Subject: Spraying drone for our rice crews

We spray rice for growers under contract. We run the machines ourselves, with crews of two, and pay for every repair. Knapsack work is slow and our people stand in the drift, so we want a battery-driven multirotor crop sprayer. We'd take 500 a year.

It must carry 10 litres of liquid and stay up for nine minutes on one pack. A full tank should be sprayed out within five minutes, in a swath of at least 4 m from nozzles 1.5 m above the crop. Take-off mass may not pass 25 kg, which is the limit of our licence class.

Crews take off from farm tracks, so the span over everything, ready to fly, must stay under 2.2 m. For the road it has to go into a rack bay 1.1 m by 1.0 m and 0.6 m high, without tools.

We already own packs and chargers. The pack is 160 mm wide, 224 long and 90 high, weighs 4.2 kg, and gives 44.4 V and 16 Ah from twelve cells. Crews change it at the field edge, often with wet gloves. Nozzles must take ordinary bayonet flat fan tips sized to ISO 10625.

It will live in spray, mud and sun, and be hosed down daily. Crews hit things. A damaged arm should be changed in half an hour with hand tools, and one dead motor should end in a controlled descent, not a wreck.

We can pay about 3,500 US dollars each, without the pack. The builder is a light metalwork and plastics firm. It does no carbon-fibre work, and it can't mould metal inserts into plastic parts.

## Design

**Lift inside a 2.2 m span**

The pack is fixed, so energy comes first. It holds 44.4 V × 16 Ah = 710 Wh. If I use 80 % of that in nine minutes, I may draw 3.8 kW, or about 85 A. Large, slow propellers are the way to lift some 25 kg on that.

At the span limit, four rotors could be 0.85 m across, with 2.3 m² of disc; six could be 0.66 m, with 2.05 m²; eight 0.53 m, with 1.76 m². Four would draw the least, but a quadcopter that loses a motor falls. Eight need two more drives and have less disc. With six, the rotor opposite the dead one can be throttled back, and the other four still lift 4 × 78 = 312 N. I take six, 590 mm across, on a 1,400 mm motor circle. Neighbouring tips pass 110 mm apart, and the span is 1,990 mm.

I budget 14.6 kg dry, but aluminium takes my tally to about 16.5 kg, so I size everything for 26.5 kg full. Each rotor then hovers on 43 N, which I estimate at 1.2 N m and 4,500 rpm. The direct-drive motor is built round a bought stator and magnet ring of 160 rpm a volt, which gives 0.06 N m an ampere: 1.45 N m steady and 2.35 peak. Full lift of 78 N at 6,000 rpm asks 2.1 N m. There is no gearing to service. Two 6900 bearings in the base's post carry thrust and tilt.

A blade of 38 g, with its centre of mass 127 mm out, pulls 0.038 × 628² × 0.127 = 1,900 N at 6,000 rpm. Its cored eye has 109 mm² beside the pivot, so it sees 17 MPa on average, and 49 at its hole. Whether wet nylon bears that for years has to be worked out and spin-tested before release. The blades are moulded in glass-filled nylon and swing on steel bushes, so a blade that touches a bund can give way, and both lie along the arm for transport.

**Folding arms that carry spray rods**

The nozzles hang 262 mm below the arms, under the two side and two rear motors. That decides the fold. Arms that fold up would stand 413 + 397 + 35 = 845 mm high, over the 600 allowed. Arms that fold down would drive the rods into the ground, as their tips lie 476 mm from the hinge, which is only 413 up. So they fold sideways through 110 degrees, each behind the next, into 0.94 by 0.86 m.

The joint is 310 mm from the hub's axis. I design for 100 N of lift at a motor, which bends the joint with 39 N m. A plain hinge with a cross bolt is cheaper, but 0.2 mm of wear across its 42 mm face would let the motor rock by 390 × 0.2 / 42 = 1.9 mm. I use a threaded sleeve, M45 x 2, that runs over the hinge and draws the faces together with a coned lip. It takes up wear each time and needs no tool. A hand's 5 N m, over a friction lever of about 8.1 mm, gives 620 N of pull. If the lip's whole pull gathers at the lower edge, hovering asks 17 N m / 39 mm = 435 N; if it stays even, 17 N m / 20 mm = 850 N. Full lift asks 780 N at best, so the lower edge of the faces opens under lift, while the sleeve holds. The fold needs a sleeve that a hand can turn harder; a wider face alone gains little, as the friction lever grows with it. A spring pin's drag, some 2 N m, keeps a folded arm still when parked; a sideways jolt of 1 g asks 3.2, so the road calls for a strap that isn't in the model yet.

The tubes are 30 by 1.5 mm. At the root block's mouth, 554 mm from the motor, the stress is 100 × 554 / 912 = 61 MPa, which 6061-T6, with a yield of about 275, bears easily. Bought carbon tubes would save 0.48 kg over all six arms, but the price aim and the crews' repairs favour stock aluminium that is sawn and drilled. Barrel, socket and sleeve are turned and milled, then anodised, and the thread is greased against galling.

**Liquid and pack under the hub**

A pack on the roof would bring the height to 600 mm, with nothing in hand. I put the tank between the legs and the pack in a hollow on its top, where it slides in from the rear. The filler stands clear in front. The tank is rotationally moulded polyethylene, which suits 500 a year better than a costly blow mould. As the builder can't mould inserts in, twelve bought bosses with brass threads are spin-welded over blind pockets, so no fixing pierces the wall. Neck and outlet are turned and welded on.

Four 110-015 tips give 4 × 0.57 = 2.3 litres a minute at 2.8 bar. A bought diaphragm pump of 5 litres a minute at most should cover that.

For a hard landing I take three times the full weight on four legs, 195 N each. The legs lean out 23 degrees, so the skid lies 135 mm sideways from the leg socket's mouth. A 20 by 1 mm tube then sees 195 × 135 / 270 = 97 MPa without help from the rails. One leg landing alone would see 390 and bend: it needs a thicker wall, unless the rails' share, still to be worked out, saves it. The lower hub plate, which takes the legs, is 3 mm; the upper is 2 mm. Both are laser-cut.

**Electrics in the rotors' wash**

Six speed controllers in the closed hub would heat it with some 54 W at 25 A each, by my estimate. I put each in a sealed pod under its motor, with a finned heat sink through the floor. Only two supply leads and a signal lead then pass the fold, with slack laid in waves. At 3,000 of each half a year, the pods are worth injection moulds. The motor stands 3 mm off the pod on feet, so that air reaches its base, and loose steel sleeves take the screws' pull.

A board on the lower plate shares out the battery's current. The keyed, latched plug is rated for 150 A and is the only isolator. At full throttle I estimate 230 A, close to its 250 A peak and the pack's 240; the controllers must be limited to what a test allows. The shell is ASA sheet, formed on cheap single-sided moulds, with rubber at every tube and lead.

**Building and mending**

The hub is built first, with its power board, tub and legs. Each arm is built and wired on the bench, where its sleeve is tightened with 5 N m and a line is painted across sleeve and barrel. It is then pushed into its root block, located by one screw and pinched by two. The deck follows, then tank, pump and hoses, avionics and canopy, and last the pack and propellers. The model still plugs the pack in before the propellers go on, a hazard: the plug must come last. To change an arm, a crew lifts the canopy and deck, unplugs two connectors (and the antenna's on the left arm), frees any hose, takes out the locating screw and slackens the two pinch screws.

**Against the brief**

- 10 litres: I estimate 10.7 to the brim; to be checked with water.
- 25 kg: missed. It comes to about 26.5 kg full, so in that licence class the fill is at most 8.5 litres. Carbon tubes alone wouldn't cure it. To fly full it must lose 1.5 kg, and whatever the new sleeves, any thicker legs, and the fuses and switches named below add. The tubes, bought cut and drilled, give 0.48 at a higher price; whether the fold's parts, root blocks and hub plates can give the rest, over 1.0, has to be worked out. If not, would you accept a little under 8.5 litres?
- Nine minutes: 570 of 710 Wh on paper. The full machine takes 6 × 1.2 N m × 471 rad/s = 3.4 kW at the shafts, which leaves 0.4 kW for losses and the pump; to be tested.
- Five minutes to empty: 4.4 at 2.8 bar; whether the pump holds that at the tips is to be tested.
- Swath: the fans spread 2 × (0.7 + 1.5 × tan 55°) = 5.7 m; what the downwash leaves is to be tested.
- Span: met, 1.99 m of 2.2.
- Rack: met, 0.94 by 0.86 by 0.51 m in 1.1 by 1.0 by 0.6, without tools; the strap for the road is still to be added.
- Your pack: it fits the tray, but each pack needs the plug that matches our socket. Changing it with wet gloves is to be tested.
- ISO tips: met, with bayonet caps and 110-015 flat fans.
- Dead motor: 312 N against 260 N of weight. Each of the four then needs about 1.75 N m, above its steady 1.45, so this is only for a short descent; that and the flight controller's handling are to be tested.
- Arm change in half an hour: to be tested.
- Spray, mud, sun and daily hosing: to be tested.
- Price: not costed yet, which it must be against your 3,500 dollars. Stock aluminium, formed shells, the rotationally moulded tank and bought motor kits serve it.

The weak spots are my own trade-offs. The arms have no fuses, so a short in one relies on the pack's cut-out. Each needs one on the power board that bears the arm's 40 A peak but blows before the cut-out, which would stop all six motors. An electronic cut-out can be quicker than a fuse, so whether any fuse does both has to be tested with your packs. The board then has to be laid out for six of them. The fold depends on a hand tightening it properly, and its stiffness under lift needs a test. A switch at each fold must keep the motors from starting until its sleeve is home; where it sits clear of the folding arms, and how its lead gets into the closed hub, have to be worked out. It can't feel the last part of a turn, so the line painted across sleeve and barrel shows the crew that the fold is tight; how far wear shifts that line has to be tested.

I haven't yet put the fuses, the switches, the sleeves that turn harder, any thicker legs, the road strap, the later plugging-in or the weight saving into the model that follows. All but the last hold up its release, as does the blades' spin test; until the weight is saved, the fill stays below 8.5 litres by what the others add in flight.

design.py (build123d, millimetres) builds the pieces and their assembly, and ends with product, the parts list, where each made piece names the folder of its shop programs. Its other words: bodies: what moves as one, the first standing still; joins: how the copies of a body hold; joints: a tree, each at 0 in the pose drawn; stops: copies that meet at the end of a range; couples: gears, screws, belts and cables; cables: drawn only; order: each copy with the way it comes from, and how far; show: about six seconds of the product at work; carries: the load of its use; yearly: how many are made in a year; spec: the ratings, loads, sizes and flows of such a product; drives: what moves each axis; tools: tool points with their payload; balances: it walks, flies, swims or balances. Part 1 of 4:

FILE: design.py
"""Six-rotor crop sprayer: 10 litres, 1,400 mm motor circle, arms that fold sideways. The filler cap is the front (-y)."""

import functools
import math

from build123d import *


# ---- Layout
ARM_Z = 413  # arm plane over the floor
MOTOR_R = 700
FOLD_R = 310  # hub axis to the faces of the fold
ARM_ANGLES = range(0, 360, 60)
GAP_ANGLES = range(30, 360, 60)  # between the arms
PARKED = (-62, 69, -41, 24, -62, -90)
SPRAY_ARMS = (0, 1, 2, 3)  # the side and rear arms carry nozzles
FRONT_ARMS = (4, 5)
LEFT_ARM = 3

# ---- Threads and screws
PITCH = {3: 0.5, 4: 0.7, 5: 0.8, 6: 1}
CLEAR = {3: 3.4, 4: 4.5, 5: 5.5, 6: 6.6}
BUTTON_HEAD = {3: (5.7, 1.65, 2), 4: (7.6, 2.2, 2.5), 5: (9.5, 2.75, 3), 6: (10.5, 3.3, 4)}  # ISO 7380: across, high, key
CAP_HEAD = (5.5, 3, 2.5)  # ISO 4762 M3
PAN_HEAD = {2.9: (5.5, 2.4), 3.9: (7.4, 3.2)}  # tapping screws: across, high
LOCK_NUT = {4: (7, 3.2, 5)}  # ISO 10511: flats, thread, high
WASHER = {4: (9, 4.3, 0.8), 6: (12, 6.4, 1.6)}  # ISO 7089: across, hole, thick
RIVET_D, RIVET_HOLE, RIVET_HEAD, RIVET_BULB = 3.2, 3.3, (6.7, 0.45, 1.3), 4.6  # blind rivet; its head: across, rim, crown
STANDOFF_FLATS, STANDOFF_THREAD, STANDOFF_STUD, BOARD_HOLE = 5.5, 8, 6, 3.2
LEAD_IN, BOLT_PLAY, GLUE_PLAY = 0.5, 0.2, 0.08
G18_D, G18_PITCH, G18_CORE = 9.73, 0.907, 8.8  # ISO 228 pipe threads
G14_D, G14_PITCH, G14_CORE = 13.16, 1.337, 11.8

# ---- Tubes, aluminium here
TUBE_D, TUBE_WALL = 30, 1.5
TUBE_SEAT, BOND_SEAT = 30.1, 30.2  # in a slit clamp, and with room for epoxy
LEG_D, LEG_WALL = 20, 1
LEG_SEAT = 20.1

# ---- Hub: two plates on six root blocks
PLATE_T, LOWER_T, PLATE_FLAT, PLATE_CORNER = 2, 3, 147, 6
BLOCK_R, BLOCK_L, BLOCK_H = 98, 48, 40
BLOCK_RING, BLOCK_FOOT, BLOCK_RIB, BLOCK_WAIST, BLOCK_STOP, BLOCK_WAY = 35, 7.5, 9, 14, 3, 27
FOOT_ACROSS, PINCH_ACROSS, PINCH_SLIT, PINCH_THREAD = -15, 18.2, 3, 14  # one side is slit, and two screws pinch the tube
BLOCK_HOLES = [(s, across) for across in (FOOT_ACROSS, PINCH_ACROSS) for s in (7, 41)]  # along the arm, across it
BLOCK_BOLT, BLOCK_THREAD = 16, 8  # a short screw in the tube's wall sets the motor level
LOWER_TOP = ARM_Z - BLOCK_H / 2
LOWER_Z = LOWER_TOP - LOWER_T
UPPER_Z = ARM_Z + BLOCK_H / 2
PLATE_TOP = UPPER_Z + PLATE_T
POST_R = 88
LAMP_BAY_W, LAMP_BAY_Y = 66, -134
LOWER_WAY, UPPER_WAY = 36, 132  # for the leads; the distribution board lifts out through the upper one
PLATE_WINDOW_R, PLATE_WINDOW, GAP_WINDOW_R, GAP_WINDOW = 75, (30, 44), 106, (52, 18)
DECK_L, DECK_W, DECK_T = 166, 102, 2
DECK_SLOT, DECK_SLOT_Y = (44, 12), 36
POWER_FLAT, POWER_T, POWER_LIFT, POWER_HOLE_R = 56, 2, 10, 27  # distribution board
BATTERY_PADS, PUMP_SOCKET, MODULE_SOCKET = [(-9, 0), (9, 0)], (0, 33), (0, -33)
XT60_PITCH, TWIST_R = 7.2, 82  # each arm's supply plug, and where its two leads cross behind it
WIRE_HOLES = {"battery": 5.2, "supply": 3.75, "phase": 3}  # plated, for soldered leads and sockets
POWER_Z = LOWER_TOP + POWER_LIFT

# ---- Shell, heights from the arm plane
SHELL_WALL, SHELL_EDGE, SHELL_DRAFT = 2, 6, 3
TUB_LIFT, CANOPY_LIFT = 30, 30  # standoffs under and over the plates
TUB_Z = -BLOCK_H / 2 - LOWER_T - TUB_LIFT - SHELL_WALL
FLOOR_THINNING = 0.3  # forming leaves the tub's floor thinner than its walls
TUB_FLAT, BAND_FLAT, BAND_Z, RIM_Z = 134, 152.5, -33, 40
SKIRT_Z, EAVE_Z, EAVE_FLAT = 36, 45, 159.5
CROWN_Z, CROWN_FLAT = 80, 68
SPINE = [(156, 41, 45), (156, 43, 37), (78, 60, 83), (30, 69, 91), (40, 112, 49)]  # corners of the raised back: y, x, z
DIMPLE_R, DIMPLE_D, DIMPLE_DRAFT = 124, 13, 35
DIMPLE_Z = BLOCK_H / 2 + PLATE_T + CANOPY_LIFT + SHELL_WALL
COLLAR_D, COLLAR_HOLE, COLLAR_R, COLLAR_H, COLLAR_GRIP = 52, 42, 155.7, 8, 0.8
LEG_HOLE, BOOT_GRIP, BOOT_STRETCH, BOOT_S = 33, 0.6, 1.4, (15.5, 33.5)  # a rubber boot, stretched 6% on the cuff, is wedged in each hole; its ends, down the leg
RIM_SEAL_T = 2.5  # sponge strip, squeezed to 1.6 under the skirt
WINDOW_W, WINDOW_T = 52, 1
TAPE_T, TAPE_W, SEAL_WASHER, WASHER_SQUEEZE = 1, 3, (7, 3.2, 1.5), 0.25  # soft, to take up the formed wall's scatter
STATUS_WINDOW, NIGHT_WINDOW = (19, 17), (-21, 21)  # middle over the front screw, height
FRONT_SCREW_Z = 5
LAMP_HOLE, LAMP_PITCH = 9, 16  # behind the windows
LAMP_BOARD, LAMP_T, LAMP_LIFT, LAMP_SOCKET, STATUS_SOCKET = (50, 54), 1.6, 10, (8, 23.5), (-8, 23.5)
GROMMET_HOLE, GROMMET_D, GROMMET_BORES, GROMMET_LIP = 12, 16, [(3, 0, 0)], 2
WAY_HOLE, WAY_D, WAY_BORES = 20, 25, [(5, -3.5, 0), (3, 3, 2.5), (3, 3, -2.5)]  # the grommet in the floor fits each lead: diameter, x, y
FLOOR_GROMMET, SIDE_GROMMET_Z, SIDE_GROMMET_ANGLE = (-100, 10), 27, 150
INLET_AT, INLET_D, INLET_PITCH, INLET_IN, INLET_OUT = (102, 0), 28, 38, 10, 16  # battery socket in the tub's floor
POLE_D, POLE_PITCH, POLE_L, PLUG_L, PLUG_PLAY = 7, 11, 10, 20, 0.2
SHROUD_BORE, SHROUD_DEEP, KEY_W, KEY_H = 23.4, 14, 4, 2.5
LATCH_W, LATCH_T, LATCH_OFF, LATCH_BITE, CATCH_Z, CATCH_L = 6, 1.5, 1.5, 0.6, 7, 4

# ---- Fold, along the arm from its faces
NOSE_D, FOLD_BORE, CUFF_D = 42, 20, 33
FOLD_THREAD, FOLD_PITCH, THREAD_END, THREAD_CHAMFER = 45, 2, -29, 1.5  # M45 x 2 on the barrel; it and the sleeve run on anodised, greased flanks
NOSE_L, NOSE_TAPER, WAY_FLARE, BARREL_L, BARREL_STOP = 16, (0.8, 2.5), 1, 58, 17
FLANGE_L, SOCKET_L, SOCKET_STOP = 8, 62, 4
PIN_D, PIN_L, PIN_WALL, PIN_OFF, PIN_BACK = 5, 20, 1, 15.5, 7
PIN_PRESS = 0.04  # the spring pin is 5.4 when free; it drags in the tongue with about 2 N m, and a folded arm tilted by 10 degrees asks 0.55
TONGUE_W, TONGUE_L, FORK_W, FORK_L = 10, 12, 10.2, 14.9
FOLD_ANGLE = 110
SLEEVE_D, SLEEVE_MOUTH, SLEEVE_TAIL, SLEEVE_TAIL_D, SLEEVE_TAPER = 49, -28, 19, 43, 8
SLEEVE_PLAY, SLEEVE_RELIEF, SLEEVE_TRAVEL = 0.3, (-15, -12), 33  # five turns free it, and it slides the rest
DRAG_CORD, DRAG_ROOT, DRAG_GROOVE = 2, 36.4, (14.2, 16.9)  # an O-ring in the sleeve's lip keeps it from shaking loose
FLUTES, FLUTE_D, FLUTE_DEEP, FLUTE_END = 12, 10, 1.5, -10
BARREL_RIVET, SOCKET_RIVET = -48, SLEEVE_TAIL + SLEEVE_TRAVEL + RIVET_HEAD[0] / 2  # two side rivets back each bond; the outer ones stop the sleeve
INNER_R = BLOCK_R + BLOCK_STOP
INNER_L = FOLD_R - BARREL_STOP - INNER_R

# ---- Motor pod, from the motor's axis on the arm's axis
POD_D, POD_DRAFT, POD_EDGE = 70, 3, 1.5
POD_TOP, POD_DEEP, POD_ROOF, POD_FLOOR, POD_WALL = 13, 20, 3.5, 3.5, 2.5
CLAMP_D, CLAMP_END, CLAMP_START, CLAMP_GAP = 36, -85, -35.5, 0.75
GATE_PAD = (12, 2.4)  # a flat where the gate is cut off
SEAL_T, SEAL_W, SEAL_TAIL, SEAL_HUG, SEAL_STOP = 2, 3.5, 12, 0.2, 6  # the gasket between the halves, and the spacers that set its squeeze
BUNG_T, BUNG_GRIP, BUNG_SLIT, BUNG_X, ROOT_BUNG_R = 4, 0.6, 0.6, -48, 104  # grips the leads at each end of an arm
ARM_LEADS = [(4, -6, 0), (4, 6, 0), (2, 0, 5.5)]  # diameter, across, up
BRAID_D, BRAID_L, LOOM = 11, 70, [(-2.1, -1), (2.1, -1), (0, 2.5)]  # a braided sleeve gathers them through the fold
WAVE_STEP, WAVE_H, WAVE_ACROSS = 32, 8.5, (-4, 4, 0)  # the leads lie in waves, which give the 41 that a fold takes
TUBE_END, POD_WAY = -39, 24
LUG_D, LUG_H, LUG_X, LUG_Y = 8, 7, (-77, -50), 21
POD_BOSS_D, POD_BOSS_H, POD_PILOT, PILOT_FLOOR = 7, 11.5, 2.3, 1.5  # for tapping screws
LUG_HOLES = [(x, side * LUG_Y) for x in LUG_X for side in (-1, 1)]
NOSE_HOLES, NOSE_BOSS = [(14, side * 26) for side in (-1, 1)], 9
MOTOR_LIFT, MOUNT_FOOT, LEAD_FOOT, RING_FOOT = 3, 11, 8.5, (28.5, 23)  # the motor stands on feet: air reaches its base, and water drains
LIMITER_D, LIMITER_BORE, LIMITER_HOLE = 6, 4.5, 6.1  # a steel sleeve round each motor screw takes its pull off the nylon
PEG_X, PEG_D = -63, 4  # keeps the motor level
SHAFT_WAY, LEAD_R, LEAD_ANGLES, LEAD_HOLE = 16, 27, (-14, 0, 14), 4.5
PHASE_LEAD, SLEEVE_GROMMET = 3, (4.65, 6, 1)  # stem, lip across and high
ESC_D, ESC_T, ESC_LIFT, ESC_NOTCH = 62, 1.6, 5, 11  # speed controller
ESC_HOLES = [(x, y) for x in (-23, 23) for y in (-14, 14)]  # it hangs on four pillars from the roof
SUPPLY_PADS, PHASE_PADS, SIGNAL_PAD = [(-25.5, -7), (-25.5, 7)], [(14, -13), (14, 0), (14, 13)], (-25.5, 0)
PHASE_PLUG_H = 9  # 3.5 mm bullet sockets
SINK_Z = POD_FLOOR - POD_DEEP
ESC_Z, BRIDGE_X = SINK_Z + ESC_LIFT, 4
ESC_TOP = ESC_Z + ESC_T
HEAT_PAD, HEAT_PAD_X = (25, 40, 3.5), -1  # squeezed to 3 under the board, and to 2 under its transistors
SINK_L, SINK_W, SINK_T, SINK_LIP, SINK_FLANGE, SINK_PLAY = 30, 36, 4, 2.2, 2, 0.2  # let into the pod's floor
FIN_H, FIN_T, FIN_PITCH, SINK_RAIL = 7.5, 1.6, 5.5, 5.5
PROP_W, SIDE_PROP_L, PROP_CLEAR = 3.2, 12, 0.5  # round the sink: a rod holder bears on them, so that it clamps the floor
LENS_R, LENS_W, LENS_ARC, LENS_H, LENS_WALL = 26.5, 11, 44, 7, 1.6
LED_HOLES, LED_HOLE = [(26, -6), (26, 6)], 4
ROD_DROP, ROD_HOLE_R, SINK_THREAD = 8, 14.5, 5
OUTER_R = FOLD_R + SOCKET_STOP
OUTER_L = MOTOR_R + TUBE_END - OUTER_R

# ---- Motor 6215, from the underside of its base
MOTOR_D, MOTOR_H = 70, 33
BASE_T, BASE_HUB_D, BASE_HUB_H, STATOR_SEAT_D = 4, 46, 7, 33
POST_D, POST_H, POST_BORE = 30, 26, 19
MOUNT_R, VENT_R, VENT_D, VENT_ANGLES = 19, 28.5, 8, (38, *range(90, 271, 30), 322)
BEARING_BORE, BEARING_D, BEARING_W, BEARING_RACE = 10, 22, 6, 13.8  # 6900
BEARING_SEAT, FLOAT_SEAT = 21.985, 22.01  # sealed bearings: the lower one (N7) takes the thrust, the upper one (H7) floats
PRELOAD_WASHER = (21.6, 17.8, 0.3, 1.2)  # under the upper bearing: across, hole, thick, fitted height (2.06 when free)
STATOR_D, STATOR_Z, STATOR_H, SLOTS, WINDING = 62, 10, 15, 24, 2.2
RING_Z, RING_TOP, RING_BORE, MAGNETS, MAGNET_W, AIR_GAP = 5, 30, 67.6, 28, 5.6, 0.5
BELL_Z, BELL_HUB_D, BELL_PRESS, SPACER_BORE = 28, 13, 0.03, 10.2
SPOKES, SPOKE_W, SPOKE_FROM, SPOKE_TO, SPOKE_CORNER = 6, 6, 17, 32, 3.5
PILOT_D, PILOT_H, SHAFT_THREAD = 12, 2.5, 11

CLAMP_L, CLAMP_W, CLAMP_T, CLAMP_HOLE = 74, 22, 3, 4.2
HUB_SCREW_R, SPACER_D, PIVOT_R = 10.5, 7, 27
BUSH_D, BUSH_L, BUSH_PLAY = 10, 10, 0.2  # the bush is clamped solid, and its spigots carry the blade's pull into both clamps
SPIGOT_D, SPIGOT_L, SPIGOT_PLAY = 7, 2.7, 0.03
FRICTION_WASHER, BLADE_SPRING = (18, BUSH_D + BUSH_PLAY, 0.5), (16, 10.2, 0.2, 0.8)  # the wave washer is 1.23 when free, and sets the blade's friction
ROOT_D, ROOT_T = 25, BUSH_L - 2 * FRICTION_WASHER[2] - BLADE_SPRING[3]  # 1,900 N at 6,000 rpm is 17 MPa in the eye, and 49 at its hole
ROOT_WEB, EYE_D, CORE_D, CORE_END = 4.2, 16, 19, 11.5  # both faces of the root are cored round the eye
SHANK_L, BLADE_LAND, BLADE_SWING = 14, 0.9, 104
BLADE_ROWS = [  # from the pivot: chord, sweep, thickness, twist, rise
    (SHANK_L - 2, 24, 0, 6, 0, 0), (26, 27, 0, 5.4, 8, 0.3), (42, 35, 0, 4.7, 16, 1), (60, 44, 0, 4.3, 19, 1.6), (82, 48, 0, 4.1, 18, 2), (110, 47, 0, 3.8, 15, 2.3),
    (145, 42, 0, 3.3, 12, 2.6), (180, 36, 0, 2.8, 10, 2.9), (215, 29, -1, 2.3, 8.5, 3.2), (245, 22, -2, 1.9, 7.5, 3.5), (259, 16, -3.5, 1.6, 7, 3.6), (268, 8, -6, 1.3, 7, 3.7)]
BLADE_Z = MOTOR_H + CLAMP_T + BLADE_SPRING[3] + FRICTION_WASHER[2] + ROOT_T / 2

# ---- Drop rods
HOLDER_FLANGE, HOLDER_T, HOLDER_D, HOLDER_L = 43, 4, 20, 50
PORT_Z, PORT_FLAT, PORT_FACE, PASSAGE = -23, 7.5, 18, 6
ROD_D, ROD_BORE, ROD_L, ROD_THREAD, ROD_IN = 14, 6, 144, 18, 10
ROD_NUT, NOZZLE_TURNS = (17, 5), (0, 0, 180, 180)  # sealing lock nuts hold each fan across the flight path: flats, high
HOLDER_Z = -POD_DEEP - ROD_DROP
ROD_Z = HOLDER_Z - HOLDER_L + ROD_IN
NOZZLE_Z = ROD_Z - ROD_L + ROD_IN
NOZZLE_D, NOZZLE_L, VALVE_D, VALVE_REACH, TIP_CAP_D, TIP_CAP_H = 20, 38, 26, 33, 25, 16
HOSE_D, SUCTION_D, FITTING_H, COLLAR_T, COLLET_D, COLLET_L = 8, 12, 18.5, 2.5, 10.4, 6
HOSE_TEE_D, HOSE_TEE_L, HOSE_TEE_S, LEG_TIE_S, ELBOW_H, ELBOW_REACH, BARB_L, METER_L = 15, 22, 42, 130, 17.5, 30, 18, 62
TIE_W, TIE_T, HOSE_TIES, TEE_TIE_S, RED_TIE_R, RED_TIE_W = 4.8, 1.3, (450, 555), 57, 581, 12

# ---- Legs
LEG_X, LEG_Y, LEG_TILT, LEG_WAY = 115, 56, 23, 35  # top of each leg, its lean from upright and the way it leans
SKID_Z, SKID_L, FOOT_D, FOOT_L, FOOT_BORE = 15, 440, 30, 45, 19.4
LEG_HEAD_D, LEG_HEAD_L, LEG_NECK, LEG_CUFF_D, LEG_CUFF_L, LEG_STOP, LEG_BOLT = 30, 20, 5, 24, 62, 23, 45
LEG_HOLES, LEG_THREAD = [(10, 0), (-3, -8), (-3, 8)], 9
TEE_D, TEE_RUN, TEE_BRANCH, TEE_STOP, TEE_GAP = 26, 42, 38, 12.7, 0.3
TEE_LUG_OFF, TEE_LUG_D, TEE_LUG_H, TEE_FLOOR = 16, 12.5, 7, 3.5
TEE_BOSS_D, TEE_BOSS_H, TEE_PILOT = 10, 12.5, 3.2
RAIL_Z, RAIL_BOLT = 208, 48  # the rails that carry the tank
STAY_D, STAY_L = 8, 18  # a sleeve on each tank bolt keeps the rail from being crushed
LEG_RISE = math.cos(math.radians(LEG_TILT))
FOOT_S, RAIL_S = (LOWER_Z - SKID_Z) / LEG_RISE, (LOWER_Z - RAIL_Z) / LEG_RISE  # down the leg
LEG_L = FOOT_S - TEE_STOP - LEG_STOP
LEG_OUT, LEG_ALONG = (math.sin(math.radians(LEG_TILT)) * f(math.radians(LEG_WAY)) for f in (math.cos, math.sin))
TEE_ANGLE = math.degrees(math.acos(LEG_ALONG))
SKID_X, RAIL_X = LEG_X + FOOT_S * LEG_OUT, LEG_X + RAIL_S * LEG_OUT
RAIL_L = 2 * (LEG_Y + RAIL_S * LEG_ALONG - TEE_STOP)

# ---- Tank, heights from the rails
TANK_WALL, TANK_EDGE, TANK_BLEND = 2.6, 10, 5
TANK_X, TANK_TOP, TANK_FLOOR = 156, 60, -85  # 4 clear of the rails' tees
TANK_FRONT = [(130, TANK_TOP), (TANK_X, 14), (TANK_X, -14), (92, TANK_FLOOR)]  # x, z
TANK_SIDE = [(-150, TANK_TOP), (-162, 32), (-162, -36), (-128, TANK_FLOOR), (120, TANK_FLOOR), (162, -18), (162, 32), (150, TANK_TOP)]  # y, z
TANK_PLAN = [(100, -162), (TANK_X, -100), (TANK_X, 105), (105, 162)]  # x, y
TANK_CHEEK = [(TANK_X - 2, -96, -18), (96, -162, -44), (70, -108, TANK_FLOOR)]  # the facet under each front corner
SPOUT_W, SPOUT_Y, SPOUT_TOP = 104, -215, 65
SPOUT_SIDE = [(-275, SPOUT_TOP), (-275, 54), (-205, -62), (-120, -76), (-120, 54), (-165, SPOUT_TOP)]
FUNNEL_W, FUNNEL_Y, FUNNEL_Z, SUMP_W, SUMP_Y, SUMP_Z = 150, (-126, 6), -68, 46, -72, -122
BAY_W, BAY_Y, BAY_Z, BAY_DRAFT = 182, -138, 35.5, 10  # the battery lies in this hollow
NECK_D, NECK_PITCH, NECK_TOP, NECK_BORE = 88, 3, 85, 70
NECK_ROOT, NECK_RELIEF, NECK_HOLE, NECK_BEVEL = 83.5, 6, 76, 3.5  # the bevel leaves a narrow land, which a hand can seal
CAP_D, CAP_H, CAP_WALL, CAP_RIBS, CAP_RIB_D, CAP_THREAD = 94, 20, 2.5, 24, 3.5, 12.5
VENT_HOLE, AIR_HOLE, AIR_HOLE_R = 3, 2, 4  # four holes under an umbrella valve
GASKET_D, GASKET_BORE, GASKET_T, GASKET_SQUEEZE = 88.5, 78, 1.7, 0.3  # 55 Shore A
STRAINER_FLANGE, STRAINER_D, STRAINER_FOOT, STRAINER_H, STRAINER_WALL = 77, 69, 52, 50, 1.5
STRAINER_RIBS, STRAINER_RIB, STRAINER_BAND, MESH_T = 6, 4, 7, 0.3
BOSS_D, BOSS_T, BOSS_STEM, BOSS_L, INSERT_D, INSERT_L = 20, 3, 12, 11, 8.7, 12  # bought spin-weld bosses: a flange's 190 mm2 of weld holds about 2 kN
POCKET_D, POCKET_L = BOSS_STEM + 0.3, BOSS_L + 0.5  # they lie in blind pockets, so no fixing pierces the wall
OUTLET_D, OUTLET_T, OUTLET_STEM = 25, 8, 19
TRAY_HOLES = [(x, y) for x in (-45, 45) for y in (-94, 100)]
PUMP_PLATE_HOLES = [(x, y) for x in (-58, 58) for y in (32, 88)]
SADDLE_T = RAIL_X - LEG_D / 2 - TANK_X - BOSS_T
CAP_Z = NECK_TOP + GASKET_T + CAP_WALL - CAP_H

# ---- Battery, pump and avionics
BATTERY_W, BATTERY_L, BATTERY_H, BATTERY_END, BATTERY_EDGE = 160, 224, 90, 10, 6
BATTERY_Y, GUARD, GUARD_AT = 3, (28, 17), (62, 77)
TRAY_T, TRAY_BEND, TRAY_LIP, TRAY_W, TRAY_L = 1.5, 1.5, 14, 166, 229
TRAY_STOP_W, TRAY_STOP_H = 140, 12.5  # a lip at each end holds the pack lengthwise; it is slid in over the rear one, and drops behind it
TRAY_WINDOW, TRAY_WINDOW_PITCH = (96, 46), 57
PAD = (15, 220, 5)  # the pack rides on them, over the screws' heads
PAD_X, STRAP_Y, STRAP_W, STRAP_T = 65, (-37, 43), 25, 1.2
TRAY_Z = RAIL_Z + BAY_Z + BOSS_T
BATTERY_Z = TRAY_Z + TRAY_T + PAD[2]
PUMP_PLATE, PUMP_PLATE_Y, PUMP_WINDOW = (136, 134), 89, (70, 30)
PUMP_PLATE_Z = RAIL_Z + TANK_FLOOR - BOSS_T - PLATE_T
PUMP_Y, PUMP_DROP, PUMP_HEAD, PUMP_MOTOR = 130, 28, 50, (46, 66)
PUMP_HOLES = [(x, y) for x in (-30, 12) for y in (-18, 18)]
METER_Y, METER_D, METER_HOLES = 50, 34, [(-11, 0), (11, 0)]
LINE_Z = PUMP_PLATE_Z - PUMP_DROP  # meter and pump lie in one line
ANTENNA_R, ANTENNA_D, ANTENNA_H = 243, 52, 11
MAST_D, MAST_L, MAST_TOP_D, MAST_STUD = 11, 60, 24, 9
MAST_CLAMP_D, MAST_CLAMP_T, MAST_CLAMP_W, MAST_CLAMP_H, MAST_SLIT, MAST_SCREW = 37, 10, 15, 28, 3, 23
CONTROLLER, POWER_MODULE, RECEIVER, MODULE_X = (40, 58, 15), (28, 42, 12), (24, 44, 11), 50

UP, DOWN = (Align.CENTER, Align.CENTER, Align.MIN), (Align.CENTER, Align.CENTER, Align.MAX)
X, Y, Z = Vector(1, 0, 0), Vector(0, 1, 0), Vector(0, 0, 1)


# ================================================================ Helpers
def tan(degrees):
    return math.tan(math.radians(degrees))


def polar(r, degrees):
    return (r * math.cos(math.radians(degrees)), r * math.sin(math.radians(degrees)))


def facing(point, way):
    """A place at the point whose z axis runs that way."""
    return Location(Plane(point, z_dir=way))


def outline(plane, points):
    with BuildSketch(plane) as sketch:
        Polygon(*points, align=None)
    return sketch.sketch


def half_section(points):
    """The section (r, z) of a round piece."""
    return outline(Plane.XZ, points)


def mirrored(points):
    """A whole outline from its right half."""
    return [*points, *((-a, b) for a, b in reversed(points))]


def bore(d, depth):
    """A hole down from each current place."""
    Cylinder(d / 2, depth, align=DOWN, mode=Mode.SUBTRACT)


def drilled_depth(d, depth):
    return depth + 2 * PITCH[d]


def tapped(d, depth):
    """A blind thread down from each current place, with the drill's run-on."""
    bore(d, depth)
    bore(d - PITCH[d], drilled_depth(d, depth))


def arc_slot(r, arc, width):
    with BuildSketch() as plan:
        with BuildLine() as middle:
            CenterArc((0, 0), r, -arc / 2, arc)
        SlotArc(middle.wire(), width)
    return plan.sketch


def side_rivets(s, d):
    """Two places on a round piece of diameter d, where bending under lift strains it least."""
    return [facing((side * d / 2, 0, s), side * X) for side in (1, -1)]


def twelve_corners(flat, z):
    return [(*polar(flat / math.cos(math.radians(15)), angle), z) for angle in range(15, 360, 30)]


def softened(solid, edge, inset):
    """A faceted solid with all its edges rounded, set in by a wall's thickness."""
    with BuildPart() as soft:
        add(solid)
        offset(amount=-edge, kind=Kind.INTERSECTION)
        offset(amount=edge - inset, kind=Kind.ARC)
    return soft.part


def faceted(corners, edge, inset):
    with BuildPart() as sharp:
        ConvexPolyhedron(corners)
    return softened(sharp.part, edge, inset)


def boss(d, height, draft, mode=Mode.ADD):
    """A drafted round boss, up from each current place."""
    Cone(d / 2, d / 2 - height * tan(draft), height, align=UP, mode=mode)


# ================================================================ Places
ALONG = Location(Plane((0, 0, 0), x_dir=Y, z_dir=X))  # lays a piece's z along an arm
FLIP = Rot(180, 0, 0)
HUB, TANK = Pos(0, 0, ARM_Z), Pos(0, 0, RAIL_Z)
ARMS = [HUB * Rot(0, 0, angle) for angle in ARM_ANGLES]
FOLDS = [arm * Pos(FOLD_R, 0, 0) * ALONG for arm in ARMS]
PODS = [arm * Pos(MOTOR_R, 0, 0) for arm in ARMS]
MOTORS = [pod * Pos(0, 0, POD_TOP + MOTOR_LIFT) for pod in PODS]
ROTORS = [motor * Rot(0, 0, parked - angle) for motor, parked, angle in zip(MOTORS, PARKED, ARM_ANGLES)]
PIVOTS = [rotor * Rot(0, 0, turn) * Pos(PIVOT_R, 0, BLADE_Z) for rotor in ROTORS for turn in (0, 180)]
SPRAY_PODS = [PODS[k] for k in SPRAY_ARMS]
NOZZLES = [PODS[k] * Pos(0, 0, NOZZLE_Z) * Rot(0, 0, turn - ARM_ANGLES[k]) for k, turn in zip(SPRAY_ARMS, NOZZLE_TURNS)]
CORNERS = [(1, -1), (-1, -1), (1, 1), (-1, 1)]  # the front legs first
LEG_TOPS = [Pos(sx * LEG_X, sy * LEG_Y, LOWER_Z) * Rot(0, 0, sy * (90 - sx * (90 - LEG_WAY))) for sx, sy in CORNERS]
LEGS = [top * Rot(0, -LEG_TILT, 0) for top in LEG_TOPS]
POST_HOLES = [polar(POST_R, angle) for angle in GAP_ANGLES]
DECK_HOLES = [p for p in POST_HOLES if abs(p[0]) > 1]
CANOPY_HOLES = [polar(DIMPLE_R, angle) for angle in GAP_ANGLES]
POWER_HOLES = [polar(POWER_HOLE_R, angle) for angle in range(45, 360, 90)]
MOUNT_HOLES = [polar(MOUNT_R, angle) for angle in range(45, 360, 90)]
LEAD_HOLES = [polar(LEAD_R, angle) for angle in LEAD_ANGLES]
ROD_HOLES = [polar(ROD_HOLE_R, angle) for angle in range(45, 360, 90)]
FOOT_SCREWS, PINCH_SCREWS = ([tuple((Rot(0, 0, angle) * Pos(BLOCK_R + s, across)).position)[:2] for angle in ARM_ANGLES for s, across in side] for side in (BLOCK_HOLES[:2], BLOCK_HOLES[2:]))
BLOCK_SCREWS = FOOT_SCREWS + PINCH_SCREWS
ROOT_BOLTS = [polar(BLOCK_R + BLOCK_BOLT, angle) for angle in ARM_ANGLES]
LEG_SCREWS = [tuple((top * Pos(*hole)).position)[:2] for top in LEG_TOPS for hole in LEG_HOLES]
INLET_HOLES = [(INLET_AT[0], INLET_AT[1] + side * INLET_PITCH / 2) for side in (-1, 1)]
TEE_LUGS = [polar(TEE_LUG_OFF / math.sin(math.radians(half)), start + half) for start, half in ((0, TEE_ANGLE / 2), (TEE_ANGLE, 90 - TEE_ANGLE / 2))]
SIDE_BOSSES = [facing((side * TANK_X, y, 0), side * X) for side in (1, -1) for y in (-RAIL_BOLT, RAIL_BOLT)]
TRAY_BOSSES = [Pos(x, y, BAY_Z) for x, y in TRAY_HOLES]
PUMP_BOSSES = [Pos(x, y, TANK_FLOOR) * FLIP for x, y in PUMP_PLATE_HOLES]
TANK_BOSSES = SIDE_BOSSES + TRAY_BOSSES + PUMP_BOSSES
SUMP = Pos(0, SUMP_Y, SUMP_Z) * FLIP


def on_band(angle, z):
    """A place on the outside of the tub's wall: y up the wall, z out of it."""
    return Rot(0, 0, angle) * Pos(BAND_FLAT + (z - BAND_Z) * tan(SHELL_DRAFT), 0, z) * Rot(0, SHELL_DRAFT, 0) * ALONG


FRONT = on_band(270, FRONT_SCREW_Z)
SIDE_GROMMET = on_band(SIDE_GROMMET_ANGLE, SIDE_GROMMET_Z)
LAMPS = [(k * LAMP_PITCH, height) for height, _ in (STATUS_WINDOW, NIGHT_WINDOW) for k in (-1, 0, 1)]


def tee_place(point, run, branch):
    return Location(Plane(point, x_dir=run, z_dir=run.cross(branch)))


SKID_TEES = [tee_place((leg * Pos(0, 0, -FOOT_S)).position, -sy * Y, Plane(leg).z_dir) for leg, (_, sy) in zip(LEGS, CORNERS)]
RAIL_TEES = [tee_place((leg * Pos(0, 0, -RAIL_S)).position, Plane(leg).z_dir, -sy * Y) for leg, (_, sy) in zip(LEGS, CORNERS)]
TEES = SKID_TEES + RAIL_TEES


# ================================================================ Shell
ARM_HOLES = [Rot(0, 0, angle) * Pos(COLLAR_R, 0, 0) * ALONG for angle in ARM_ANGLES]
LEG_WAYS = [HUB.inverse() * leg for leg in LEGS]


@functools.cache
def tub_body(inset):
    top = RIM_Z + 4 * SHELL_EDGE
    return faceted(twelve_corners(TUB_FLAT, TUB_Z) + twelve_corners(BAND_FLAT, BAND_Z) + twelve_corners(BAND_FLAT + (top - BAND_Z) * tan(SHELL_DRAFT), top), SHELL_EDGE, inset)


def make_tub():
    with BuildPart() as tub:
        add(tub_body(0))
        add(tub_body(SHELL_WALL), mode=Mode.SUBTRACT)
        split(bisect_by=Plane.XY.offset(RIM_Z), keep=Keep.BOTTOM)
        split(bisect_by=Plane.XY.offset(TUB_Z + FLOOR_THINNING), keep=Keep.TOP)
        with Locations(*ARM_HOLES):
            Hole(COLLAR_HOLE / 2, 10)
        with Locations(*LEG_WAYS):
            bore(LEG_HOLE, LEG_CUFF_L)
        with Locations(FRONT):
            Hole(CLEAR[3] / 2, 5)
            with Locations(*LAMPS):
                Hole(LAMP_HOLE / 2, 5)
        with Locations(SIDE_GROMMET):
            Hole(GROMMET_HOLE / 2, 5)
        with Locations((*FLOOR_GROMMET, TUB_Z)):
            Hole(WAY_HOLE / 2, 5)
        with Locations(*[(x, y, TUB_Z) for x, y in POST_HOLES + INLET_HOLES]):
            Hole(CLEAR[3] / 2, 5)
        with Locations((*INLET_AT, TUB_Z)):
            Hole(INLET_D / 2, 5)
    return tub.part


@functools.cache
def canopy_body(inset):
    """A twelve-sided roof with a raised back and six dimples for its screws."""
    low = SKIRT_Z - 4 * SHELL_EDGE
    roof = twelve_corners(EAVE_FLAT + (EAVE_Z - low) * tan(SHELL_DRAFT), low) + twelve_corners(EAVE_FLAT, EAVE_Z) + twelve_corners(CROWN_FLAT, CROWN_Z)
    spine = [(sx * x, sy * y, z) for y, x, z in SPINE for sx, sy in CORNERS]
    floor, deep = DIMPLE_D / 2 + inset * tan(45 - DIMPLE_DRAFT / 2), 25
    with BuildPart() as body:
        add(faceted(roof, SHELL_EDGE, inset))
        add(faceted(spine, SHELL_EDGE, inset))
        with Locations(*[(x, y, DIMPLE_Z - inset) for x, y in CANOPY_HOLES]):
            Cone(floor, floor + deep * tan(DIMPLE_DRAFT), deep, align=UP, mode=Mode.SUBTRACT)
        fillet(body.edges(Select.NEW), SHELL_WALL + 1.5 - inset)
    return body.part


def make_canopy():
    with BuildPart() as canopy:
        add(canopy_body(0))
        add(canopy_body(SHELL_WALL), mode=Mode.SUBTRACT)
        split(bisect_by=Plane.XY.offset(SKIRT_Z), keep=Keep.TOP)
        with Locations(*[(x, y, DIMPLE_Z) for x, y in CANOPY_HOLES]):
            Hole(CLEAR[3] / 2, 4)
    return canopy.part


def make_window(height):
    with BuildPart() as window:
        with BuildSketch():
            RectangleRounded(WINDOW_W, height, 2)
        extrude(amount=WINDOW_T)
    return window.part


def make_status_window():
    return make_window(STATUS_WINDOW[1])


def make_night_window():
    return make_window(NIGHT_WINDOW[1])


def make_arm_collar():
    """Closes the gap between the tube and the tub."""
    r, stem = (TUBE_D - COLLAR_GRIP) / 2, COLLAR_HOLE / 2
    with BuildPart() as collar:
        revolve(half_section([(r, COLLAR_H), (r + 3, COLLAR_H), (COLLAR_D / 2 - 1, COLLAR_H - 3), (COLLAR_D / 2, 0), (stem, 0), (stem, -5), (stem - 1, -6), (r + 1, -6), (r, -5)]), Axis.Z)
    return collar.part


BOOT_BORE = [((LEG_HEAD_D - BOOT_GRIP) / 2, -BOOT_S[0]), ((LEG_HEAD_D - BOOT_GRIP) / 2, -LEG_HEAD_L), ((LEG_CUFF_D - BOOT_STRETCH) / 2, -LEG_HEAD_L - LEG_NECK), ((LEG_CUFF_D - BOOT_STRETCH) / 2, -BOOT_S[1])]


def make_leg_boot():
    """Pushed up the leg socket, into the slanted hole in the tub."""
    r, (top, end) = (LEG_HOLE + BOOT_GRIP) / 2, BOOT_S
    with BuildPart() as boot:
        revolve(half_section([*BOOT_BORE, (r, -end), (r, -top - 2), (r - 0.8, -top)]), Axis.Z)
    return boot.part


def make_rim_seal():
    with BuildPart() as seal:
        add(tub_body(-RIM_SEAL_T))
        add(tub_body(0), mode=Mode.SUBTRACT)
        split(bisect_by=Plane.XY.offset(RIM_Z), keep=Keep.BOTTOM)
        split(bisect_by=Plane.XY.offset(SKIRT_Z), keep=Keep.TOP)
    return seal.part


# ================================================================ Tank
@functools.cache
def tank_blanks():
    """The sharp-edged body, spout and funnel."""
    with BuildPart() as body:
        extrude(outline(Plane.XZ, mirrored(TANK_FRONT)), 400, both=True)
        extrude(outline(Plane.YZ, TANK_SIDE), 400, both=True, mode=Mode.INTERSECT)
        extrude(outline(Plane.XY, mirrored(TANK_PLAN)), 400, both=True, mode=Mode.INTERSECT)
        for side in (1, -1):
            a, b, c = (Vector(side * x, y, z) for x, y, z in TANK_CHEEK)
            split(bisect_by=Plane(a, z_dir=side * (c - a).cross(b - a)), keep=Keep.TOP)
    with BuildPart() as spout:
        with BuildSketch():
            with Locations((0, SPOUT_Y / 2)):
                SlotCenterToCenter(-SPOUT_Y, SPOUT_W, rotation=90)
        extrude(amount=400, both=True)
        extrude(outline(Plane.YZ, SPOUT_SIDE), 400, both=True, mode=Mode.INTERSECT)
    with BuildPart() as funnel:
        ConvexPolyhedron([(side * FUNNEL_W / 2, y, FUNNEL_Z) for side in (-1, 1) for y in FUNNEL_Y] + [(sx * SUMP_W / 2, SUMP_Y + sy * SUMP_W / 2, SUMP_Z) for sx, sy in CORNERS])
    return body.part, spout.part, funnel.part


@functools.cache
def tank_body(inset):
    high, back = 60, 260
    bay = [(side * (BAY_W / 2 + h * tan(BAY_DRAFT)), y, BAY_Z + h) for side in (-1, 1) for h in (0, high) for y in (BAY_Y - h * tan(BAY_DRAFT), back)]
    belly, *bulges = (softened(blank, TANK_EDGE, inset) for blank in tank_blanks())
    with BuildPart() as body:
        add(belly)
        for bulge in bulges:
            add(bulge)
            fillet(body.edges(Select.NEW), TANK_BLEND + inset)
        add(faceted(bay, 3, -inset), mode=Mode.SUBTRACT)
        fillet(body.edges(Select.NEW), TANK_BLEND - inset)
    return body.part


def make_tank():
    with BuildPart() as wrap:
        Cylinder(POCKET_D / 2 + TANK_WALL, POCKET_L + TANK_WALL, align=DOWN)
        fillet(wrap.edges().group_by(Axis.Z)[0], TANK_WALL)
    with BuildPart() as tank:
        add(tank_body(0))
        add(tank_body(TANK_WALL), mode=Mode.SUBTRACT)
        with Locations((0, SPOUT_Y, SPOUT_TOP)):
            Hole(NECK_HOLE / 2, 5)
        with Locations(*TANK_BOSSES):
            add(wrap.part)
            bore(POCKET_D, POCKET_L)
        with Locations(SUMP):
            Hole(OUTLET_STEM / 2, 5)
    return tank.part


# ================================================================ Propeller
def blade_section(row, hand):
    """An aerofoil with a small land at each edge; it leads toward +y for hand 1."""
    x, chord, sweep, thick, twist, rise = row
    shape = [(0, 0), (0.04, 0.45), (0.15, 0.85), (0.35, 1), (0.6, 0.78), (0.82, 0.4), (1, 0)]
    belly = 0.5 - 0.3 * min(twist / 7, 1)

    def side(share, land):
        return [(x, hand * (sweep + chord * (0.5 - u)), rise + chord * (0.5 - u) * tan(twist) + land + share * (thick - BLADE_LAND) * t) for u, t in shape]

    back, face = side(1 - belly, BLADE_LAND / 2), side(-belly, -BLADE_LAND / 2)
    steps = [u ** 0.8 for u, _ in shape]
    return Face(Wire([Edge.make_spline(back, parameters=steps), Edge.make_line(back[-1], face[-1]), Edge.make_spline(face[::-1], parameters=[1 - s for s in steps[::-1]]), Edge.make_line(face[0], back[0])]))


def make_blade(hand):
    with BuildPart() as blade:
        with BuildSketch() as root:
            Circle(ROOT_D / 2)
            Rectangle(SHANK_L, ROOT_D, align=(Align.MIN, Align.CENTER))
        extrude(root.sketch, ROOT_T / 2, taper=1)
        extrude(root.sketch, -ROOT_T / 2, taper=1)
        with BuildSketch() as cores:
            Circle(CORE_D / 2)
            Rectangle(CORE_END, CORE_D, align=(Align.MIN, Align.CENTER))
            fillet(cores.vertices().group_by(Axis.X)[-1], 2)
            Circle(EYE_D / 2, mode=Mode.SUBTRACT)
        for side in (1, -1):
            extrude(Pos(Z=side * ROOT_T / 2) * cores.sketch, (ROOT_T - ROOT_WEB) / 2, dir=-side * Z, taper=2, mode=Mode.SUBTRACT)
        loft([blade_section(row, hand) for row in BLADE_ROWS])
        Hole((BUSH_D + BUSH_PLAY) / 2, ROOT_T)
    return blade.part


def make_anticlockwise_blade():
    return make_blade(1)


def make_clockwise_blade():
    with BuildPart() as blade:
        add(make_anticlockwise_blade())
        mirror(about=Plane.XZ, mode=Mode.REPLACE)
    return blade.part


PIVOT_HOLES, BELL_TAPS = ([(side * r, 0) for side in (1, -1)] for r in (PIVOT_R, HUB_SCREW_R))


def blade_clamp_blank():
    with BuildSketch() as plan:
        SlotOverall(CLAMP_L, CLAMP_W)
        Circle((PILOT_D + 0.3) / 2, mode=Mode.SUBTRACT)
    return plan.sketch


def make_blade_clamp():
    with BuildPart() as clamp:
        extrude(blade_clamp_blank(), CLAMP_T)
        for d, places in ((CLAMP_HOLE, BELL_TAPS), (SPIGOT_D, PIVOT_HOLES)):
            with Locations(*places):
                Hole(d / 2, CLAMP_T)
    return clamp.part


SPIGOT_R = (SPIGOT_D - SPIGOT_PLAY) / 2
BUSH_END = [(SPIGOT_R - 0.3, -SPIGOT_L), (SPIGOT_R, 0.3 - SPIGOT_L), (SPIGOT_R, 0), (BUSH_D / 2, 0)]


def make_pivot_bush():
    with BuildPart() as bush:
        revolve(half_section([(CLAMP_HOLE / 2, -SPIGOT_L), *BUSH_END, *((r, BUSH_L - z) for r, z in reversed(BUSH_END)), (CLAMP_HOLE / 2, BUSH_L + SPIGOT_L)]), Axis.Z)
    return bush.part


# ================================================================ Hub
def plate_blank():
    with BuildSketch() as plan:
        RegularPolygon(PLATE_FLAT, 12, major_radius=False, rotation=15)
        with Locations((0, LAMP_BAY_Y)):
            Rectangle(LAMP_BAY_W, 40, align=(Align.CENTER, Align.MAX), mode=Mode.SUBTRACT)
        fillet(plan.vertices(), PLATE_CORNER / 2)
        with Locations(*BLOCK_SCREWS, *POST_HOLES):
            Circle(CLEAR[3] / 2, mode=Mode.SUBTRACT)
    return plan.sketch


def make_lower_plate():
    with BuildPart() as plate:
        with BuildSketch():
            add(plate_blank())
            Circle(LOWER_WAY / 2, mode=Mode.SUBTRACT)
            with Locations(*LEG_SCREWS):
                Circle(CLEAR[4] / 2, mode=Mode.SUBTRACT)
            with Locations(*POWER_HOLES):
                Circle(CLEAR[3] / 2, mode=Mode.SUBTRACT)
            with Locations((0, -GAP_WINDOW_R), (0, GAP_WINDOW_R)):
                SlotOverall(*GAP_WINDOW, mode=Mode.SUBTRACT)
            with PolarLocations(PLATE_WINDOW_R, 6):
                RectangleRounded(*PLATE_WINDOW, PLATE_CORNER, mode=Mode.SUBTRACT)
        extrude(amount=LOWER_T)
    return plate.part


def make_upper_plate():
    with BuildPart() as plate:
        with BuildSketch():
            add(plate_blank())
            Circle(UPPER_WAY / 2, mode=Mode.SUBTRACT)
            with Locations(*CANOPY_HOLES):
                Circle(CLEAR[3] / 2, mode=Mode.SUBTRACT)
            with Locations(*ROOT_BOLTS):
                Circle(CLEAR[5] / 2, mode=Mode.SUBTRACT)
            with PolarLocations(GAP_WINDOW_R, 6, start_angle=30):
                SlotOverall(*GAP_WINDOW, rotation=90, mode=Mode.SUBTRACT)
        extrude(amount=PLATE_T)
    return plate.part


def make_deck():
    """Carries the flight controller over the upper plate's opening."""
    with BuildPart() as deck:
        with BuildSketch():
            RectangleRounded(DECK_L, DECK_W, PLATE_CORNER)
            with Locations(*DECK_HOLES):
                Circle(CLEAR[3] / 2, mode=Mode.SUBTRACT)
            with Locations((0, -DECK_SLOT_Y), (0, DECK_SLOT_Y)):
                SlotOverall(*DECK_SLOT, mode=Mode.SUBTRACT)
        extrude(amount=DECK_T)
    return deck.part


def block_section():
    """The extruded section of the root block: a ring, two ribs, two feet and the pillar that is slit."""
    with BuildSketch() as section:
        Circle(BLOCK_RING / 2)
        Rectangle(BLOCK_RIB, BLOCK_H)
        with Locations((FOOT_ACROSS, 0)):
            with GridLocations(0, (BLOCK_H + BLOCK_WAIST) / 2, 1, 2):
                Rectangle(BLOCK_FOOT, (BLOCK_H - BLOCK_WAIST) / 2)
        with Locations((PINCH_ACROSS, 0)):
            Rectangle(BLOCK_FOOT, BLOCK_H)
        fillet(section.vertices(), 0.8)
        Circle(BLOCK_WAY / 2, mode=Mode.SUBTRACT)
    return section.sketch


BLOCK_TAPS = [facing((across, side * BLOCK_H / 2, s), side * Y) for side in (-1, 1) for s, across in BLOCK_HOLES[:2]]
PINCH_TAPS, PINCH_HOLES = ([facing((across, side * BLOCK_H / 2, s), side * Y) for s, across in BLOCK_HOLES[2:]] for side in (-1, 1))
ROOT_TAP = facing((0, BLOCK_H / 2, BLOCK_BOLT), Y)


def make_root_block():
    with BuildPart() as block:
        extrude(block_section(), BLOCK_L)
        with Locations((0, 0, BLOCK_L)):
            bore(TUBE_SEAT, BLOCK_L - BLOCK_STOP)
            Cone(TUBE_SEAT / 2, TUBE_SEAT / 2 + LEAD_IN, LEAD_IN, align=DOWN, mode=Mode.SUBTRACT)
        Box(BLOCK_H, PINCH_SLIT, BLOCK_L, align=(Align.MIN, Align.CENTER, Align.MIN), mode=Mode.SUBTRACT)
        with Locations(*BLOCK_TAPS):
            tapped(3, BLOCK_THREAD)
        with Locations(*PINCH_HOLES):
            bore(CLEAR[3], BLOCK_H - PINCH_THREAD)
            bore(3, BLOCK_H)
        with Locations(ROOT_TAP):
            bore(5, BLOCK_H / 2)
    return block.part


def make_power_board():
    with BuildPart() as board:
        with BuildSketch() as plan:
            RegularPolygon(POWER_FLAT, 6, major_radius=False, rotation=30)
            fillet(plan.vertices(), PLATE_CORNER)
            with Locations(*POWER_HOLES):
                Circle(BOARD_HOLE / 2, mode=Mode.SUBTRACT)
            with Locations(*BATTERY_PADS):
                Circle(WIRE_HOLES["battery"] / 2, mode=Mode.SUBTRACT)
        extrude(amount=POWER_T)
    return board.part


def make_lamp_board():
    with BuildPart() as board:
        with BuildSketch():
            RectangleRounded(*LAMP_BOARD, 3)
            Circle(BOARD_HOLE / 2, mode=Mode.SUBTRACT)
        extrude(amount=LAMP_T)
    return board.part


# ================================================================ Arms
def make_tube(d, wall, length, bolts=(), bolt=5):
    with BuildPart() as tube:
        with BuildSketch():
            Circle(d / 2)
            Circle(d / 2 - wall, mode=Mode.SUBTRACT)
        extrude(amount=length)
        for s in bolts:
            with Locations(facing((0, 0, s), Y)):
                Hole((bolt + BOLT_PLAY) / 2, d)
    return tube.part


INNER_RIVETS, OUTER_RIVETS = side_rivets(FOLD_R + BARREL_RIVET - INNER_R, TUBE_D), side_rivets(SOCKET_RIVET - SOCKET_STOP, TUBE_D)
INNER_PEG, OUTER_PEG = (facing((0, TUBE_D / 2, s), Y) for s in (BLOCK_BOLT - BLOCK_STOP, MOTOR_R + PEG_X - OUTER_R))


def make_arm_tube(length, rivets, peg, peg_d):
    """Nothing crosses its bore, which the leads have to themselves."""
    with BuildPart() as tube:
        add(make_tube(TUBE_D, TUBE_WALL, length))
        with Locations(*rivets):
            bore(RIVET_HOLE, TUBE_D / 2)
        with Locations(peg):
            bore(peg_d + BOLT_PLAY, TUBE_D / 2)
    return tube.part


def make_inner_tube():
    return make_arm_tube(INNER_L, INNER_RIVETS, INNER_PEG, 5)


def make_outer_tube():
    return make_arm_tube(OUTER_L, OUTER_RIVETS, OUTER_PEG, PEG_D)


CONE_L = (NOSE_D - CUFF_D) / 2  # 45 degrees
BARREL_OUTSIDE = [(CUFF_D / 2 - LEAD_IN, -BARREL_L), (CUFF_D / 2, LEAD_IN - BARREL_L), (CUFF_D / 2, THREAD_END - THREAD_CHAMFER), (NOSE_D / 2, THREAD_END - THREAD_CHAMFER), (FOLD_THREAD / 2, THREAD_END),
                  (FOLD_THREAD / 2, -NOSE_L - THREAD_CHAMFER), (NOSE_D / 2, -NOSE_L), (NOSE_D / 2, -NOSE_TAPER[1]), (NOSE_D / 2 - NOSE_TAPER[0], 0)]
BARREL_INSIDE = [(FOLD_BORE / 2 + WAY_FLARE, 0), (FOLD_BORE / 2, -WAY_FLARE), (FOLD_BORE / 2, -BARREL_STOP), (BOND_SEAT / 2, -BARREL_STOP), (BOND_SEAT / 2, LEAD_IN - BARREL_L), (BOND_SEAT / 2 + LEAD_IN, -BARREL_L)]

BARREL_RIVETS, SOCKET_RIVETS = side_rivets(BARREL_RIVET, CUFF_D), side_rivets(SOCKET_RIVET, CUFF_D)


def make_fold_barrel():
    """The fixed half of the fold: tube socket, thread, nose and fork."""
    back = NOSE_D / 2 - PIN_OFF + 1
    with BuildPart() as barrel:
        revolve(half_section(BARREL_OUTSIDE + BARREL_INSIDE), Axis.Z)
        with Locations((NOSE_D / 2, 0, 0)):
            Box(NOSE_D, FORK_W, FORK_L, align=DOWN, mode=Mode.SUBTRACT)
        extrude(outline(Plane.XZ, [(PIN_OFF, 0), (PIN_OFF + back, 0), (PIN_OFF + back, -back)]), NOSE_D, both=True, mode=Mode.SUBTRACT)  # the socket swings past this bevel
        with Locations(facing((PIN_OFF, 0, -PIN_BACK), Y)):
            Hole(PIN_D / 2, NOSE_D)
        with Locations(*BARREL_RIVETS):
            bore(RIVET_HOLE, CUFF_D / 2)
    return barrel.part


SOCKET_OUTSIDE = [(NOSE_D / 2, -TONGUE_L), (NOSE_D / 2, FLANGE_L), (CUFF_D / 2, FLANGE_L + CONE_L), (CUFF_D / 2, SOCKET_L - LEAD_IN), (CUFF_D / 2 - LEAD_IN, SOCKET_L)]
SOCKET_INSIDE = [(BOND_SEAT / 2 + LEAD_IN, SOCKET_L), (BOND_SEAT / 2, SOCKET_L - LEAD_IN), (BOND_SEAT / 2, SOCKET_STOP), (FOLD_BORE / 2 + WAY_FLARE, SOCKET_STOP), (FOLD_BORE / 2, SOCKET_STOP - WAY_FLARE),
                 (FOLD_BORE / 2, -TONGUE_L)]


def make_fold_socket():
    """The swinging half of the fold: tongue, flange with a coned back, and tube socket."""
    with BuildPart() as socket:
        revolve(half_section(SOCKET_OUTSIDE + SOCKET_INSIDE), Axis.Z)
        with BuildSketch():
            Circle(NOSE_D)
            Rectangle(NOSE_D, TONGUE_W, align=(Align.MIN, Align.CENTER), mode=Mode.SUBTRACT)
        extrude(amount=-TONGUE_L, mode=Mode.SUBTRACT)
        with Locations(facing((PIN_OFF, 0, -PIN_BACK), Y)):
            Hole(PIN_D / 2, NOSE_D)
        with Locations(*SOCKET_RIVETS):
            bore(RIVET_HOLE, CUFF_D / 2)
    return socket.part


SLEEVE_BORE, LIP_BORE = NOSE_D + SLEEVE_PLAY, CUFF_D + SLEEVE_PLAY
SLEEVE_OUTSIDE = [(SLEEVE_D / 2 - LEAD_IN, SLEEVE_MOUTH), (SLEEVE_D / 2, SLEEVE_MOUTH + LEAD_IN), (SLEEVE_D / 2, SLEEVE_TAIL - SLEEVE_TAPER), (SLEEVE_TAIL_D / 2, SLEEVE_TAIL)]
SLEEVE_SEAT = [(SLEEVE_BORE / 2, FLANGE_L - SLEEVE_PLAY / 2), (LIP_BORE / 2, FLANGE_L + CONE_L - SLEEVE_PLAY / 2), (LIP_BORE / 2, SLEEVE_TAIL)]
SLEEVE_INSIDE = [(FOLD_THREAD / 2 + LEAD_IN, SLEEVE_MOUTH), (FOLD_THREAD / 2, SLEEVE_MOUTH + LEAD_IN), (FOLD_THREAD / 2, SLEEVE_RELIEF[1]), (SLEEVE_BORE / 2, SLEEVE_RELIEF[1]), *SLEEVE_SEAT]
RELIEF_D, FLUTE_R = FOLD_THREAD + 0.4, SLEEVE_D / 2 + FLUTE_D / 2 - FLUTE_DEEP


def make_lock_sleeve():
    """A union nut: it screws onto the barrel, and its coned lip draws the socket's face against the barrel's."""
    with BuildPart() as sleeve:
        revolve(half_section(SLEEVE_OUTSIDE + SLEEVE_INSIDE[::-1]), Axis.Z)
        for d, (start, end) in ((RELIEF_D, SLEEVE_RELIEF), (DRAG_ROOT, DRAG_GROOVE)):
            with Locations((0, 0, end)):
                bore(d, end - start)
        with BuildSketch(Plane.XY.offset(FLUTE_END)):
            with PolarLocations(FLUTE_R, FLUTES):
                Circle(FLUTE_D / 2)
        extrude(amount=SLEEVE_TAIL - FLUTE_END, mode=Mode.SUBTRACT)
    return sleeve.part


def mast_clamp_section():
    with BuildSketch() as section:
        Circle(MAST_CLAMP_D / 2)
        Rectangle(MAST_CLAMP_W, 2 * MAST_CLAMP_H)
        fillet(section.vertices().filter_by(lambda v: abs(v.Y) < MAST_CLAMP_H - 1), 8.5)
        fillet(section.vertices().filter_by(lambda v: abs(v.Y) > MAST_CLAMP_H - 1), 1)
    return section.sketch


def make_mast_clamp():
    with BuildPart() as clamp:
        extrude(mast_clamp_section(), MAST_CLAMP_T)
        Hole(TUBE_D / 2, MAST_CLAMP_T)
        Box(MAST_SLIT, 2 * MAST_CLAMP_H, 2 * MAST_CLAMP_T, align=(Align.CENTER, Align.MAX, Align.CENTER), mode=Mode.SUBTRACT)
        with Locations(facing((0, MAST_CLAMP_H, MAST_CLAMP_T / 2), Y)):
            bore(5, MAST_CLAMP_H)
        with Locations(facing((MAST_CLAMP_W / 2, -MAST_SCREW, MAST_CLAMP_T / 2), X)):
            bore(CLEAR[3], MAST_CLAMP_W / 2)
            bore(3, MAST_CLAMP_W)
    return clamp.part


MAST_OUTSIDE = [(1.9, -MAST_STUD), (2.5, 0.6 - MAST_STUD), (2.5, -2), (1.9, -2), (1.9, 0), (MAST_D / 2, 0), (MAST_D / 2, MAST_L - 7), (MAST_TOP_D / 2, MAST_L - 2), (MAST_TOP_D / 2, MAST_L)]


def make_antenna_mast():
    with BuildPart() as mast:
        revolve(half_section([(0, -MAST_STUD), *MAST_OUTSIDE, (0, MAST_L)]), Axis.Z)
    return mast.part


# ================================================================ Motor pods
def half_pipe(d, start, end, draft=POD_DRAFT):
    """The upper half of a cylinder along x, with drafted ends."""
    with BuildPart() as pipe:
        with Locations(facing((start, 0, 0), X)):
            Cylinder(d / 2, end - start, align=UP)
        with BuildSketch():
            with Locations(((start + end) / 2, 0)):
                Rectangle(end - start, 2 * d)
        extrude(amount=d, taper=draft, mode=Mode.INTERSECT)
    return pipe.part


def pod_outside(high):
    """Cup, neck, tube clamp and its lugs, open side down."""
    with BuildPart() as pod:
        boss(POD_D, high, POD_DRAFT)
        fillet(pod.edges().group_by(Axis.Z)[-1], POD_EDGE)
        with BuildSketch():
            with Locations((CLAMP_START, 0)):
                RectangleRounded(16, POD_WAY + 6, 2)
        extrude(amount=min(high, TUBE_D / 2), taper=POD_DRAFT)
        add(half_pipe(CLAMP_D, CLAMP_END, CLAMP_START))
        with BuildSketch():
            with Locations(*[(x, 0) for x in LUG_X]):
                SlotCenterToCenter(2 * LUG_Y, LUG_D, rotation=90)
        extrude(amount=LUG_H, taper=POD_DRAFT)
        with BuildSketch():
            with Locations((POD_D / 2 + 0.1, 0)):
                Rectangle(2.5, GATE_PAD[0], align=(Align.MAX, Align.CENTER))
        extrude(amount=GATE_PAD[1], taper=1)
        split(bisect_by=Plane.XY.offset(CLAMP_GAP), keep=Keep.TOP)
    return pod.part


@functools.cache
def pod_room(high, floor):
    """The hollow of a pod half: chamber, lead way and tube seat."""
    with BuildPart() as room:
        boss(POD_D - 2 * POD_WALL, high - floor, POD_DRAFT)
        fillet(room.edges().group_by(Axis.Z)[-1], 1)
        with BuildSketch(Plane.XY.offset(high)):
            for x, y in NOSE_HOLES:
                SlotCenterPoint((1.3 * x, 1.3 * y), (x, y), NOSE_BOSS + 2 * high * tan(POD_DRAFT))
        extrude(amount=-high, taper=POD_DRAFT, mode=Mode.SUBTRACT)
        with BuildSketch():
            with Locations((CLAMP_START, 0)):
                RectangleRounded(14, POD_WAY, 2)
        extrude(amount=min(high - floor, POD_WAY / 2), taper=POD_DRAFT)
        add(half_pipe(TUBE_D, CLAMP_END - 40, TUBE_END + 1))
    return room.part
